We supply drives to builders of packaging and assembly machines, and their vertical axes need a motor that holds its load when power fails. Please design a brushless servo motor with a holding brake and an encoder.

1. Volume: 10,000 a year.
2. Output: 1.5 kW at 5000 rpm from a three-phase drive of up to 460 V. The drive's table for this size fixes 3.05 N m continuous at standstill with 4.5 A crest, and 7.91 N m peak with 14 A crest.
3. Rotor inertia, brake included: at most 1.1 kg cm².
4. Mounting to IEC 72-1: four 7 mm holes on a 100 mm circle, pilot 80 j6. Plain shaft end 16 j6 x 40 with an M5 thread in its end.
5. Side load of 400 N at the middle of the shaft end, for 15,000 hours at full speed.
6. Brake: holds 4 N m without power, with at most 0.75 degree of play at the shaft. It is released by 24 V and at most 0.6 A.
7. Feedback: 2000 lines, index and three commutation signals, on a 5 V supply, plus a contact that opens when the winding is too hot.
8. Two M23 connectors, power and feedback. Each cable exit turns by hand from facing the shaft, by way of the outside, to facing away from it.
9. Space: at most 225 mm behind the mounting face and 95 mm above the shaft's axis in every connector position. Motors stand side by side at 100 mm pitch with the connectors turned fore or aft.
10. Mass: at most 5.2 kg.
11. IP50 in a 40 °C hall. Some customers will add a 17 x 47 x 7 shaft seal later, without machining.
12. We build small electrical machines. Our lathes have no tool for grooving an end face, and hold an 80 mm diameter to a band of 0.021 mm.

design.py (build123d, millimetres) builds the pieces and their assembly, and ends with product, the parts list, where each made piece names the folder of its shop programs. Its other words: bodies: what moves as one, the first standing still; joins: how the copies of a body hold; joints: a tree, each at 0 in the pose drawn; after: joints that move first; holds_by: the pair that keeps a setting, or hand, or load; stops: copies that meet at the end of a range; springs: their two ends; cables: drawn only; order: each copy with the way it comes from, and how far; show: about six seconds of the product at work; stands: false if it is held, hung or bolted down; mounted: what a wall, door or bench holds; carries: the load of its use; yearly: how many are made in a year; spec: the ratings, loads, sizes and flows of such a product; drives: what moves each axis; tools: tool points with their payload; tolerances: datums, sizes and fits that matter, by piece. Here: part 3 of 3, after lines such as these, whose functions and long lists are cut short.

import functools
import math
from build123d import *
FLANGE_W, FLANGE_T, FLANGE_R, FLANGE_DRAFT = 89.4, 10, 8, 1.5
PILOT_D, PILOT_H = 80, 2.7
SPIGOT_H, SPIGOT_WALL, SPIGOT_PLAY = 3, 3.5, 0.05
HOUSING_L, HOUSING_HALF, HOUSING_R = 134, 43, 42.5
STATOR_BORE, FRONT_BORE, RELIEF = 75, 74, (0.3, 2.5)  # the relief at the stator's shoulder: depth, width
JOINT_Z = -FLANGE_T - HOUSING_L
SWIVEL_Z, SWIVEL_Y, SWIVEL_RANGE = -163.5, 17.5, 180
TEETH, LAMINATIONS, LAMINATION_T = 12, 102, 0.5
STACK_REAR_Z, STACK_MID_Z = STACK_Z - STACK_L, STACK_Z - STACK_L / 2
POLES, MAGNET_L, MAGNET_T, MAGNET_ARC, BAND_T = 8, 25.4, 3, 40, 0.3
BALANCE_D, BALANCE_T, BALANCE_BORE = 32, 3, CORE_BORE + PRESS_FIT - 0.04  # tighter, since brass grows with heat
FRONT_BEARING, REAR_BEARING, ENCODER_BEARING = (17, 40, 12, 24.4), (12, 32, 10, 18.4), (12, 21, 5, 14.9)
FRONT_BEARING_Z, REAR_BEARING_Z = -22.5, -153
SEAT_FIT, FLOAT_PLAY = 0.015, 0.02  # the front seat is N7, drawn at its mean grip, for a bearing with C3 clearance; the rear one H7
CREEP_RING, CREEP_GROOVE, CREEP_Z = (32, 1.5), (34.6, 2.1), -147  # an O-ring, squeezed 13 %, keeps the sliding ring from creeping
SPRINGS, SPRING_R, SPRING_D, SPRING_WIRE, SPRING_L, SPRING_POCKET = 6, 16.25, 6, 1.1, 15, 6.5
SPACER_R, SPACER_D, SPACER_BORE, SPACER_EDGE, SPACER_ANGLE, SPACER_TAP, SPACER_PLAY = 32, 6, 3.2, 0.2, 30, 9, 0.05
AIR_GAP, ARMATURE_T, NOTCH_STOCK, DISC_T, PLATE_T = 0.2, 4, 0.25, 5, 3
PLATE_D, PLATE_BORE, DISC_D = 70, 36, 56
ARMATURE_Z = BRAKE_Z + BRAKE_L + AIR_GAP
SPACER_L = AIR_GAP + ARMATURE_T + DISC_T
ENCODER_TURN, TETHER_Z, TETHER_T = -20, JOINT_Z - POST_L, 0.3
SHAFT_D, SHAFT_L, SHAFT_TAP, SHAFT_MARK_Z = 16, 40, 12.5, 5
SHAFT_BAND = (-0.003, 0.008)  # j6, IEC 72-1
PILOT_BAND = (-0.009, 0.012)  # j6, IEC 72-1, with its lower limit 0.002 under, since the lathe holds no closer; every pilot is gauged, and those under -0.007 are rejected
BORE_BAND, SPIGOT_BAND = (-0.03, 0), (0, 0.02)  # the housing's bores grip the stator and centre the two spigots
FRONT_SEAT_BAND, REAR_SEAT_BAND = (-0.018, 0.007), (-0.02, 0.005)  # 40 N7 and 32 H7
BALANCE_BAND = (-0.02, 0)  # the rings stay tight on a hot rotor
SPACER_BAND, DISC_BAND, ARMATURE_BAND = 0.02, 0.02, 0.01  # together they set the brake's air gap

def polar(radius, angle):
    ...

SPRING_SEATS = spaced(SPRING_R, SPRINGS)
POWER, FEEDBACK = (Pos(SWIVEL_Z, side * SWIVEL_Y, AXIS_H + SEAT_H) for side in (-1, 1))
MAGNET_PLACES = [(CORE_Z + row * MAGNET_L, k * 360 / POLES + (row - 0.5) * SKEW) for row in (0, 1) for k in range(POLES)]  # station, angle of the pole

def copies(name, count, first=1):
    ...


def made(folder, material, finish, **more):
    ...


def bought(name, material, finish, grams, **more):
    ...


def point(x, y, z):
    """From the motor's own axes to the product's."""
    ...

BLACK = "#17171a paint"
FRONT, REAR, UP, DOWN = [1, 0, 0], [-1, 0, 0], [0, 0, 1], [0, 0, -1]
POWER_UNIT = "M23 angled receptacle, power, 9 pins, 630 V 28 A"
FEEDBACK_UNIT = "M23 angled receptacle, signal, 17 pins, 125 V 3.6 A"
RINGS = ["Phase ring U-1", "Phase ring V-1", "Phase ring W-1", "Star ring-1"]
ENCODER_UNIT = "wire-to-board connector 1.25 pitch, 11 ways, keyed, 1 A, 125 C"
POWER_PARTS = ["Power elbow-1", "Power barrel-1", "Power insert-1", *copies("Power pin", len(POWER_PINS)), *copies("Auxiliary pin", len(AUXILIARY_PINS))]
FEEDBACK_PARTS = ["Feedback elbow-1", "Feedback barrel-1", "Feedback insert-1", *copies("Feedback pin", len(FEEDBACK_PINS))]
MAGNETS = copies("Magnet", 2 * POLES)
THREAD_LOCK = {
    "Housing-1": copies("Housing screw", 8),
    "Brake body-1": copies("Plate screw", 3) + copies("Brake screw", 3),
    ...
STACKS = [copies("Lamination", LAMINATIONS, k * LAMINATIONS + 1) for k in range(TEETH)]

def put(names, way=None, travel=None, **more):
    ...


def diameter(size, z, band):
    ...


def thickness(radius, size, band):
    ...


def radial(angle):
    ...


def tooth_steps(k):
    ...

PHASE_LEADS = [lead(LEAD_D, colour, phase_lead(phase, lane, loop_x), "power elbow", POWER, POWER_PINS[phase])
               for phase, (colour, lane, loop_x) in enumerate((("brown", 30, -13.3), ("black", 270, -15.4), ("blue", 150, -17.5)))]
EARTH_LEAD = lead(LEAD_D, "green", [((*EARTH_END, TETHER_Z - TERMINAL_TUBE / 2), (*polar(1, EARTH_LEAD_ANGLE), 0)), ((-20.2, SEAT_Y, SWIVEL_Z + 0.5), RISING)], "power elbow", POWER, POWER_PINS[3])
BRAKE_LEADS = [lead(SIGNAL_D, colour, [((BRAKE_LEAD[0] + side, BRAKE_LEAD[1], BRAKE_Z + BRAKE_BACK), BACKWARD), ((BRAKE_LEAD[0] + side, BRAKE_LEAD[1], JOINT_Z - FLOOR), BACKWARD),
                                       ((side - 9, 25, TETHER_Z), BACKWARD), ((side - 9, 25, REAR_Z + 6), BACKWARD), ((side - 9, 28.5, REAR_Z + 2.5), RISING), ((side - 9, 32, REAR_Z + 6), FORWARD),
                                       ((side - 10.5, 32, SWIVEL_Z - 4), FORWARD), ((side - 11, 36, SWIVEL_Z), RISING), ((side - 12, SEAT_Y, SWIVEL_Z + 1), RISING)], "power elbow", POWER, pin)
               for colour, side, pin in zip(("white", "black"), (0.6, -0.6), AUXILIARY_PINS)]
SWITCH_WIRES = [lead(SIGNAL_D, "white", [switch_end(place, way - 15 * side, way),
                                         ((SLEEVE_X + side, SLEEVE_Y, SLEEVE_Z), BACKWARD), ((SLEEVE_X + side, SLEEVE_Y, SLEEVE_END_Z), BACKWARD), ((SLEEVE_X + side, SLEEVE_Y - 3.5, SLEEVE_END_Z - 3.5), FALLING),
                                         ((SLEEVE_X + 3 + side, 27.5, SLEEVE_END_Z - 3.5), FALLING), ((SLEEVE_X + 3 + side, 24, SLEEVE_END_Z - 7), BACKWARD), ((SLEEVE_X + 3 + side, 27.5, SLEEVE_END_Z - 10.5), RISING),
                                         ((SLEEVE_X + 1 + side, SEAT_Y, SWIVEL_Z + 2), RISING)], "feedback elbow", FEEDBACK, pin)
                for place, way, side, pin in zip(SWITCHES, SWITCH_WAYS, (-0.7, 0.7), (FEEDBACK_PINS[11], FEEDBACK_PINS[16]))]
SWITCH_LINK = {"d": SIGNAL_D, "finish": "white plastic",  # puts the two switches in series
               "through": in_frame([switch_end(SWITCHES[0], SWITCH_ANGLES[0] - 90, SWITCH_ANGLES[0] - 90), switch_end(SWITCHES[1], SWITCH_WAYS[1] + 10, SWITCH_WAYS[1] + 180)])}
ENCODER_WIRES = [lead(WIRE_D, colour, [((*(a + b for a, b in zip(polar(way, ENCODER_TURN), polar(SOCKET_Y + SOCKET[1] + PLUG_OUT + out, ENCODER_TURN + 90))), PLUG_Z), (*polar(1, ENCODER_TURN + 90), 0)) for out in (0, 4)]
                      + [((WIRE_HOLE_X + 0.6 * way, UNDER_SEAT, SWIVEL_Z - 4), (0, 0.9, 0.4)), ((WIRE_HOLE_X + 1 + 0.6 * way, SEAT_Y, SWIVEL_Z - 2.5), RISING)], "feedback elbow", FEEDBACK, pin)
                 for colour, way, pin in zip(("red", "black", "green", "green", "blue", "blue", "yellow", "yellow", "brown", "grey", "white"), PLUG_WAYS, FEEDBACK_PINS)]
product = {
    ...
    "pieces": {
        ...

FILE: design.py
        "Lead carrier": made("lead_carrier", "PBT-GF30 V0", "#e6dfc8 plastic"),
        "Star ring": made("star_ring", "copper", "tin"),
        "Phase ring U": made("phase_ring_u", "copper", "tin"),
        "Phase ring V": made("phase_ring_v", "copper", "tin"),
        "Phase ring W": made("phase_ring_w", "copper", "tin"),
        "Ring separator": made("ring_separator", "PEN", "white plastic"),
        "Shaft": made("shaft", "alloy steel 42CrMo4", "bright steel"),
        "Rotor core": made("rotor_core", "sintered steel", "steel"),
        "Balance ring": made("balance_ring", "brass C360", "brass"),
        "Brake body": made("brake_body", "free-cutting steel 11SMnPb30", "blackened steel"),
        "Brake spring": made("brake_spring", "spring steel", "spring steel"),
        "Armature": made("armature", "steel DC01", "steel"),
        "Friction disc": made("friction_disc", "bakelite", "#5a4632 plastic"),  # a phenolic friction compound with fibres and fillers, friction 0.4
        "Brake plate": made("brake_plate", "steel DC01", "steel"),
        "Brake hub": made("brake_hub", "sintered steel", "steel"),
        "Brake spacer": made("brake_spacer", "free-cutting steel 11SMnPb30", "steel"),
        "Encoder base": made("encoder_base", "aluminium A380", "aluminium"),
        "Encoder hub": made("encoder_hub", "brass C360", "brass"),
        "Encoder board": made("encoder_board", "FR4", "green"),
        "Encoder cap": made("encoder_cap", "stainless steel 304", "stainless steel"),
        "Tether": made("tether", "stainless spring steel 301", "stainless steel"),
        # Wire, cord and resin are bought; the maker winds the coils and the band and pours the potting
        "Stator coil": bought("enamelled copper wire 0.335, class H, 285 turns wound on the tooth", "copper", "copper", 31),
        "Potting": bought("epoxy potting resin, class H", "epoxy resin", "clear", 170),
        "Thermal switch": bought("bimetal winding protector 140 C, opens when hot, in an insulating cap 7 x 3.8 for 2 kV, 2.5 A", "steel", "white plastic", 0.7),
        "Lead sleeve": bought("resin-stiffened glass-fibre sleeving 5.5 x 4.5, class H, 4 kV, cut to 49", "glass fibre", "white plastic", 0.6),
        "Magnet": bought("neodymium arc magnet N42UH, R18.5 x R15.5 x 25.4, 40 degrees, nickel plated", "neodymium", "nickel", 6.7),
        "Rotor band": bought("aramid cord, wound wet with epoxy to a band 0.3 thick", "aramid cord", "#c9b458 plastic", 2.5),
        "Brake coil": bought("self-bonding enamelled copper wire 0.3, 1275 turns, 48 ohm, 24 V 12 W", "copper", "copper", 126),
        "Core key": bought("parallel key DIN6885 A 4 x 4 x 50, steel C45", "steel C45", "bright steel", 6.1),
        "Hub key": bought("parallel key DIN6885 A 5 x 5 x 12, steel C45", "steel C45", "bright steel", 2.1),
        "Front bearing outer ring": {"bought": "BEARING 6203"},
        "Front bearing inner ring": {"bought": "BEARING 6203"},
        "Rear bearing outer ring": {"bought": "BEARING 6201"},
        "Rear bearing inner ring": {"bought": "BEARING 6201"},
        "Encoder bearing outer ring": {"bought": "BEARING 6801"},
        "Encoder bearing inner ring": {"bought": "BEARING 6801"},
        "Shaft circlip": bought("shaft circlip DIN 471 17 x 1, groove 16.2 x 1.1", "spring steel", "blackened spring steel", 0.8, flexible=True),
        "Bore circlip": bought("bore circlip DIN 472 40 x 1.75, groove 42.5 x 1.85", "spring steel", "blackened spring steel", 5, flexible=True),
        "Wave washer": bought("wave spring washer for bearing 6201, 31.6 x 26.4 x 0.4, 50 N", "spring steel", "bright steel", 0.7, flexible=True),
        "Earth terminal": bought("uninsulated crimp ring terminal M4, 0.5-1.5 mm2", "copper, tinned", "tin", 0.56),
        "Lock washer": bought("spring lock washer M4, DIN 127 B, 4.1 x 7.6 x 0.9", "zinc steel", "zinc steel", 0.19),
        "Code disc": bought("chrome on glass code disc 33 x 10 x 1, 2000 lines, index, 8-pole commutation tracks", "glass", "clear", 2),
        "Read head": bought("slotted optical encoder read head, 6 channels, 5 V 50 mA, 125 C", "PC", "black plastic", 1),
        "Encoder socket": bought(ENCODER_UNIT, "PA6", "#e6dfc8 plastic", 0.3),
        "Encoder plug": bought(ENCODER_UNIT, "PA6", "#2a6fc0 plastic", 0.2),
        # A receptacle is sold whole, with its base, swivel seal and snap ring, and its insert and pins loose for crimping; here these are listed singly
        "Connector base": bought("M23 receptacle flange 28 square, for a rotatable elbow", "zinc", BLACK, 27),
        "Power elbow": bought(POWER_UNIT, "zinc", BLACK, 68),
        "Power barrel": bought(POWER_UNIT, "brass", "nickel", 16),
        "Power insert": bought(POWER_UNIT, "PA6", "#7a2e12 plastic", 4),
        "Power pin": bought(POWER_UNIT, "brass", "gold", 1),
        "Auxiliary pin": bought(POWER_UNIT, "brass", "gold", 0.3),
        "Feedback elbow": bought(FEEDBACK_UNIT, "zinc", BLACK, 68),
        "Feedback barrel": bought(FEEDBACK_UNIT, "brass", "nickel", 16),
        "Feedback insert": bought(FEEDBACK_UNIT, "PA6", "grey plastic", 4),
        "Feedback pin": bought(FEEDBACK_UNIT, "brass", "gold", 0.3),
        "Cable bush": bought("nylon cable bush for a 14 hole, 4.5 long", "PA6", "white plastic", 0.13),
        "Brake lead bush": bought("nylon cable bush for a 4 hole, 12 long", "PA6", "white plastic", 0.08),
        "Joint seal": bought("O-ring 80 x 1.5, FKM 70", "rubber FKM", "black rubber", 0.8),
        "Bearing O-ring": bought("O-ring 32 x 1.5, FKM 70", "rubber FKM", "black rubber", 0.35),
        "Connector seal": {"bought": "ORING 20x1.5"},
        "Swivel seal": {"bought": "ORING 18x1.5"},
        "Swivel snap ring": bought("round wire snap ring 20.5, wire 1", "spring steel", "steel, oiled", 0.4, flexible=True),
        "Housing screw": {"bought": "ISO4762 M4x12", "finish": BLACK},
        "Cover screw": {"bought": "ISO7045 M3x8", "finish": BLACK},
        "Connector screw": {"bought": "ISO7380 M3x8", "finish": BLACK},
        "Plate screw": {"bought": "ISO7380 M3x20"},
        "Brake screw": {"bought": "ISO4762 M4x10"},
        "Earth screw": {"bought": "ISO4762 M4x8"},
        "Encoder screw": {"bought": "ISO7045 M2x5"},
        "Tether screw": {"bought": "ISO7045 M3x6"},
        "Hub screw": {"bought": "ISO4762 M3x16"},
    },
    "bodies": {
        "frame": [],
        # The friction disc turns with the rotor, but floats along its spline by 0.1 when the brake opens
        "rotor": ["Shaft-1", *copies("Rotor core", 2), *copies("Balance ring", 2), *MAGNETS, "Rotor band-1", "Core key-1", "Hub key-1", "Front bearing inner ring-1", "Rear bearing inner ring-1", "Shaft circlip-1",
                  "Brake hub-1", "Friction disc-1", "Encoder hub-1", *copies("Encoder bearing inner ring", 2), "Code disc-1", "Hub screw-1"],
        "armature": ["Armature-1"],
        "power elbow": [*POWER_PARTS, "Swivel seal-1", "Swivel snap ring-1"],
        "feedback elbow": [*FEEDBACK_PARTS, "Swivel seal-2", "Swivel snap ring-2"],
    },
    "joins": [
        *[[a, b, "glue"] for stack in STACKS for a, b in zip(stack, stack[1:])],  # bonding varnish on the strip
        *[[f"Stator coil-{k + 1}", f"Tooth insulator-{2 * k + end}", "linked"] for k in range(TEETH) for end in (1, 2)],  # the winding holds both insulators on their pegs
        *[[f"Stator coil-{k + 1}", ring, "solder"] for k in range(TEETH) for ring in (RINGS[k % 3], RINGS[3])],
        *[[a[LAMINATIONS // 2], b[LAMINATIONS // 2], "weld"] for a, b in zip(STACKS, STACKS[1:] + STACKS[:1])],  # a laser seam down each joint, with the ring shut in a collet; listed once a seam
        # The housing is shrunk on the ring of twelve stacks; no one lamination is gripped all round, so only the resin's bond is listed
        *[["Potting-1", name, "glue"] for name in ("Housing-1", "Lead carrier-1", *copies("Thermal switch", 2), *copies("Lead sleeve", 2), *copies("Stator coil", TEETH), *copies("Tooth insulator", 2 * TEETH), *copies("Ring separator", 6), *(stack[0] for stack in STACKS))],
        *[[name, "Housing-1", "glue"] for name in ("Warning label-1", "Rating label-1")],
        *[[name, "Shaft-1", "press"] for name in (*copies("Rotor core", 2), *copies("Balance ring", 2), "Brake hub-1", "Front bearing inner ring-1", "Rear bearing inner ring-1")],
        ["Front bearing outer ring-1", "Flange-1", "press"],  # wetted with retaining compound, which holds it when the flange is hot
        *[[name, f"Rotor core-{k // POLES + 1}", "glue"] for k, name in enumerate(MAGNETS)],
        ["Rotor band-1", "Magnet-1", "glue"],
        ["Brake coil-1", "Brake body-1", "glue"],
        *[[screw, tapped, "glue"] for tapped, screws in THREAD_LOCK.items() for screw in screws],  # medium strength, so that they come out again
        ["Brake lead bush-1", "Brake body-1", "glue"],
        *[[name, "Rear casting-1", "glue"] for name in copies("Cable bush", 2)],
        ["Encoder cap-1", "Encoder base-1", "glue"],
        *[[name, "Encoder base-1", "glue"] for name in copies("Encoder bearing outer ring", 2)],
        *[[name, "Encoder hub-1", "glue"] for name in copies("Encoder bearing inner ring", 2)],
        ["Code disc-1", "Encoder hub-1", "glue"],  # centred under a microscope, with its index in line with the dogs
        # As sold, a barrel is pressed into its elbow, while the insert and its pins are held by small clips that aren't drawn
        *[[a, b, "press"] for elbow, barrel, insert, *pins in (POWER_PARTS, FEEDBACK_PARTS) for a, b in [(barrel, elbow), (insert, barrel), *((pin, insert) for pin in pins)]],
        ["Swivel snap ring-1", "Power elbow-1", "snap"],
        ["Swivel snap ring-2", "Feedback elbow-1", "snap"],
        ["Read head-1", "Encoder board-1", "solder"],
        ["Encoder socket-1", "Encoder board-1", "solder"],
    ],
    "joints": [
        {"name": "brake", "type": "slide", "on": "frame", "moves": "armature", "at": point(0, 0, ARMATURE_Z), "axis": REAR, "range": [0, AIR_GAP]},
        {"name": "shaft", "type": "hinge", "on": "frame", "moves": "rotor", "at": point(0, 0, 0), "axis": FRONT, "after": {"brake": AIR_GAP}},
        {"name": "power swivel", "type": "hinge", "on": "frame", "moves": "power elbow", "at": list(POWER.position), "axis": UP, "range": [-SWIVEL_RANGE, 0], "holds_by": ["Swivel seal-1", "Connector base-1"]},
        {"name": "feedback swivel", "type": "hinge", "on": "frame", "moves": "feedback elbow", "at": list(FEEDBACK.position), "axis": UP, "range": [0, SWIVEL_RANGE], "holds_by": ["Swivel seal-2", "Connector base-2"]},
    ],
    "stops": [
        {"joint": "brake", "at": 0, "between": ["Armature-1", "Friction disc-1"]},
        {"joint": "brake", "at": AIR_GAP, "between": ["Armature-1", "Brake body-1"]},
        *[{"joint": "power swivel", "at": end, "between": ["Power elbow-1", "Connector base-1"]} for end in (-SWIVEL_RANGE, 0)],
        *[{"joint": "feedback swivel", "at": end, "between": ["Feedback elbow-1", "Connector base-2"]} for end in (0, SWIVEL_RANGE)],
    ],
    "drives": [
        {"joint": "shaft", "by": ["Stator coil-1", "Magnet-1"], "rated": 3.05, "peak": 7.91, "speed": 5000 * 6, "brake": True},
    ],
    "tools": [{"on": "Shaft-1", "at": point(0, 0, SHAFT_L / 2), "payload_kg": 40}],  # the rated side load of 400 N, such as a belt's pull
    "springs": [{"copy": f"Brake spring-{k + 1}", "from": ["frame", point(*p, ARMATURE_Z - SPRING_L)], "to": ["armature", point(*p, ARMATURE_Z)]} for k, p in enumerate(SPRING_SEATS)],
    # Supply rails, all from the servo drive in its own cabinet, which also holds the stop circuit and the brake's relay:
    #   three phases, 460 V, 4.5 A crest, 14 A peak: power pins 1 to 3, leads of 0.75 mm2, phase rings, four coils each, star ring
    #   protective earth: power pin 4, green lead, ring terminal on a bare post of the rear casting
    #   brake, 24 V, 0.5 A: auxiliary pins 1 and 2, two leads, brake coil; without it the springs close the brake
    #   encoder, 5 V, 0.2 A: feedback pins 1 and 2, plug, board and read head; pins 3 to 8 return A, B and index as pairs, 9 to 11 the commutation
    #   two thermal switches in series, to the drive's 24 V input, 10 mA: feedback pins 12 and 17, two leads and a link between the switches
    # Each lead ends in a crimp pin of a keyed insert. The loops in the encoder room let the elbows turn, and the inserts come out of the barrels with their leads
    # Pins are counted in the order drawn, not by the numbers on the inserts
    "cables": [*PHASE_LEADS, EARTH_LEAD, *BRAKE_LEADS, *SWITCH_WIRES, SWITCH_LINK, *ENCODER_WIRES],
    "order": [
        *[{"group": f"tooth {k + 1}", "steps": tooth_steps(k)} for k in range(TEETH)],
        {"group": "stator", "steps": [
            put("@tooth 1"), *[put(f"@tooth {k + 1}", FRONT, 75) for k in range(1, TEETH)],
            put("Lead carrier-1", REAR, 10), put(copies("Thermal switch", 2), REAR, 10), put(RINGS[0], REAR, 10),
            *[put(name, REAR, 10) for k in (1, 2, 3) for name in (*copies("Ring separator", 2, 2 * k - 1), RINGS[k])]]},
        {"group": "brake", "steps": [
            put("Brake body-1"), put("Brake lead bush-1", REAR, 10), put("Brake coil-1", FRONT, 22), put(copies("Brake spring", SPRINGS), FRONT, 18), put("Armature-1", FRONT, 10), put(copies("Brake spacer", 3), FRONT, 12)]},
        {"group": "end shield", "steps": [put("Rear casting-1"), put(copies("Cable bush", 2), UP, 10), put("Wave washer-1", FRONT, 18), put("Bearing O-ring-1", FRONT, 10), put("Joint seal-1", FRONT, 8)]},

        {"group": "rotor", "steps": [  # the press has a blade that holds each keyway in line with its key
            put("Shaft-1"), put("Balance ring-1", REAR, 140), put("Core key-1", radial(0), 8), put("Rotor core-2", REAR, 135), put("Rotor core-1", REAR, 110), put("Balance ring-2", REAR, 85),
            *[put(name, radial(angle), 8) for name, (_, angle) in zip(MAGNETS, MAGNET_PLACES)], put("Rotor band-1", in_place="wound"),
            put("Hub key-1", radial(180), 8), put("Brake hub-1", REAR, 70),
            # The rotor is now balanced to G2.5, by drilling both rings. The disc goes on its spline loose and in sight, and only then do the screws load the springs
            put("Brake plate-1", REAR, 70), put("Friction disc-1", REAR, 65), put("@brake", REAR, 65), put(copies("Plate screw", 3), FRONT, 22),
            put(["Rear bearing outer ring-1", "Rear bearing inner ring-1"], REAR, 25), put("@end shield", REAR, 30), put(copies("Brake screw", 3), REAR, 45)]},
        {"group": "board", "steps": [put("Encoder board-1"), put("Read head-1", FRONT, 5), put("Encoder socket-1", REAR, 5)]},
        {"group": "encoder", "steps": [
            put("Encoder base-1"), *[put([f"Encoder bearing outer ring-{k}", f"Encoder bearing inner ring-{k}"], FRONT, 15) for k in (1, 2)],
            put("Encoder hub-1", REAR, 25), put("Code disc-1", REAR, 8), put("@board", radial(ENCODER_TURN - 90), 50), put(copies("Encoder screw", 4), REAR, 8),
            put("Encoder cap-1", REAR, 28), put("Tether-1", FRONT, 8), put(copies("Encoder screw", 2, 5), FRONT, 8)]},
        *[{"group": name, "steps": [put(parts[:2]), put(f"Swivel seal-{k}", DOWN, 10), put(f"Swivel snap ring-{k}", DOWN, 8)]} for k, name, parts in ((1, "power elbow", POWER_PARTS), (2, "feedback elbow", FEEDBACK_PARTS))],
        *[{"group": name, "steps": [put(parts[2]), put(parts[3:], REAR, 26)]} for name, parts in (("power insert", POWER_PARTS), ("feedback insert", FEEDBACK_PARTS))],
        put("Housing-1"), put("@stator", REAR, 125), put("Flange-1", FRONT, 20), put(copies("Housing screw", 4), FRONT, 22), put(copies("Lead sleeve", 2), REAR, 42), put("Potting-1", in_place="poured"),
        # The stator's leads are threaded through the end shield while it is still 40 off the housing; the sleeves follow them in
        put("@rotor", REAR, 190), put(copies("Housing screw", 4, 5), REAR, 45),
        put(["Front bearing outer ring-1", "Front bearing inner ring-1"], FRONT, 65), put("Bore circlip-1", FRONT, 55), put("Shaft circlip-1", FRONT, 55),
        put("@encoder", REAR, 30), put("Hub screw-1", REAR, 30), put(copies("Tether screw", 2), REAR, 30),
        # A receptacle goes on whole, and its elbow is swung aside for the two front screws
        put(copies("Connector seal", 2), UP, 5), put(copies("Connector base", 2), UP, 15), put(copies("Connector screw", 8), UP, 20), put("@power elbow", UP, 15), put("@feedback elbow", UP, 45),
        # The leads are drawn out of the barrels, crimped and clipped into their inserts; then these are pushed home, and the two short harnesses are made fast
        put("@power insert", FRONT, 30), put("@feedback insert", FRONT, 30),
        put("Earth terminal-1", REAR, 25), put("Lock washer-1", REAR, 25), put("Earth screw-1", REAR, 30), put("Encoder plug-1", path=[[0, *polar(10, ENCODER_TURN + 90)], [-15, 0, 0]]),
        put("Cover gasket-1", REAR, 10), put("Cover-1", REAR, 12), put(copies("Cover screw", 4), REAR, 10),
        put("Warning label-1", [0, -1, 0], 5), put("Rating label-1", [0, 1, 0], 5),
    ],
    "show": [
        {"move": {"power swivel": -SWIVEL_RANGE, "feedback swivel": SWIVEL_RANGE}, "seconds": 1.2},
        {"move": {"brake": AIR_GAP}, "seconds": 0.2},
        {"move": {"shaft": 1080}, "seconds": 1.8},
        {"move": {"shaft": 720}, "seconds": 0.7},
        {"move": {"shaft": 1440}, "seconds": 1},
        {"move": {"brake": 0}, "seconds": 0.2},
        {"move": {"power swivel": 0, "feedback swivel": 0}, "seconds": 1.2},
    ],
    "tolerances": {
        "Housing": {"features": [diameter(STATOR_BORE, STACK_MID_Z - JOINT_Z, BORE_BAND), diameter(FRONT_BORE, HOUSING_L - SPIGOT_H / 2, BORE_BAND)]},
        "Flange": {"features": [diameter(PILOT_D, PILOT_H / 2, PILOT_BAND), diameter(FRONT_BORE - SPIGOT_PLAY, -FLANGE_T - SPIGOT_H / 2, SPIGOT_BAND),
                                diameter(FRONT_BEARING[1] - SEAT_FIT, FRONT_BEARING_Z + FRONT_BEARING[2] / 2, FRONT_SEAT_BAND)]},
        "Rear casting": {"features": [diameter(STATOR_BORE - SPIGOT_PLAY, SPIGOT_H / 2, SPIGOT_BAND),
                                      *[diameter(REAR_BEARING[1] + FLOAT_PLAY, CREEP_Z - JOINT_Z + side * CREEP_GROOVE[1], REAR_SEAT_BAND) for side in (-1, 1)]]},
        "Shaft": {"features": [diameter(SHAFT_D, SHAFT_L / 2, SHAFT_BAND)]},
        "Balance ring": {"features": [diameter(BALANCE_BORE, BALANCE_T / 2, BALANCE_BAND)]},
        "Brake spacer": thickness((SPACER_D + SPACER_BORE) / 4, SPACER_L, SPACER_BAND),
        "Friction disc": thickness((DISC_D + PLATE_BORE) / 4, DISC_T, DISC_BAND),
        "Armature": thickness((DISC_D + PLATE_BORE) / 4, ARMATURE_T, ARMATURE_BAND),
    },
    "carries": [{"on": ["Shaft-1"], "newtons": 400}],
    "stands": False,
    "mounted": ["Flange-1"],
    "spec": {"grams": 4600, "size": [227.5, FLANGE_W, 131], "volts": 460, "watts": 1500, "ip": 50, "mates": [["Flange-1", "PCD 100"]],
             "loads": [{"on": "Shaft-1", "newtons": 400, "way": [0, 0, -1], "at": point(0, 0, SHAFT_L / 2)}]},
}
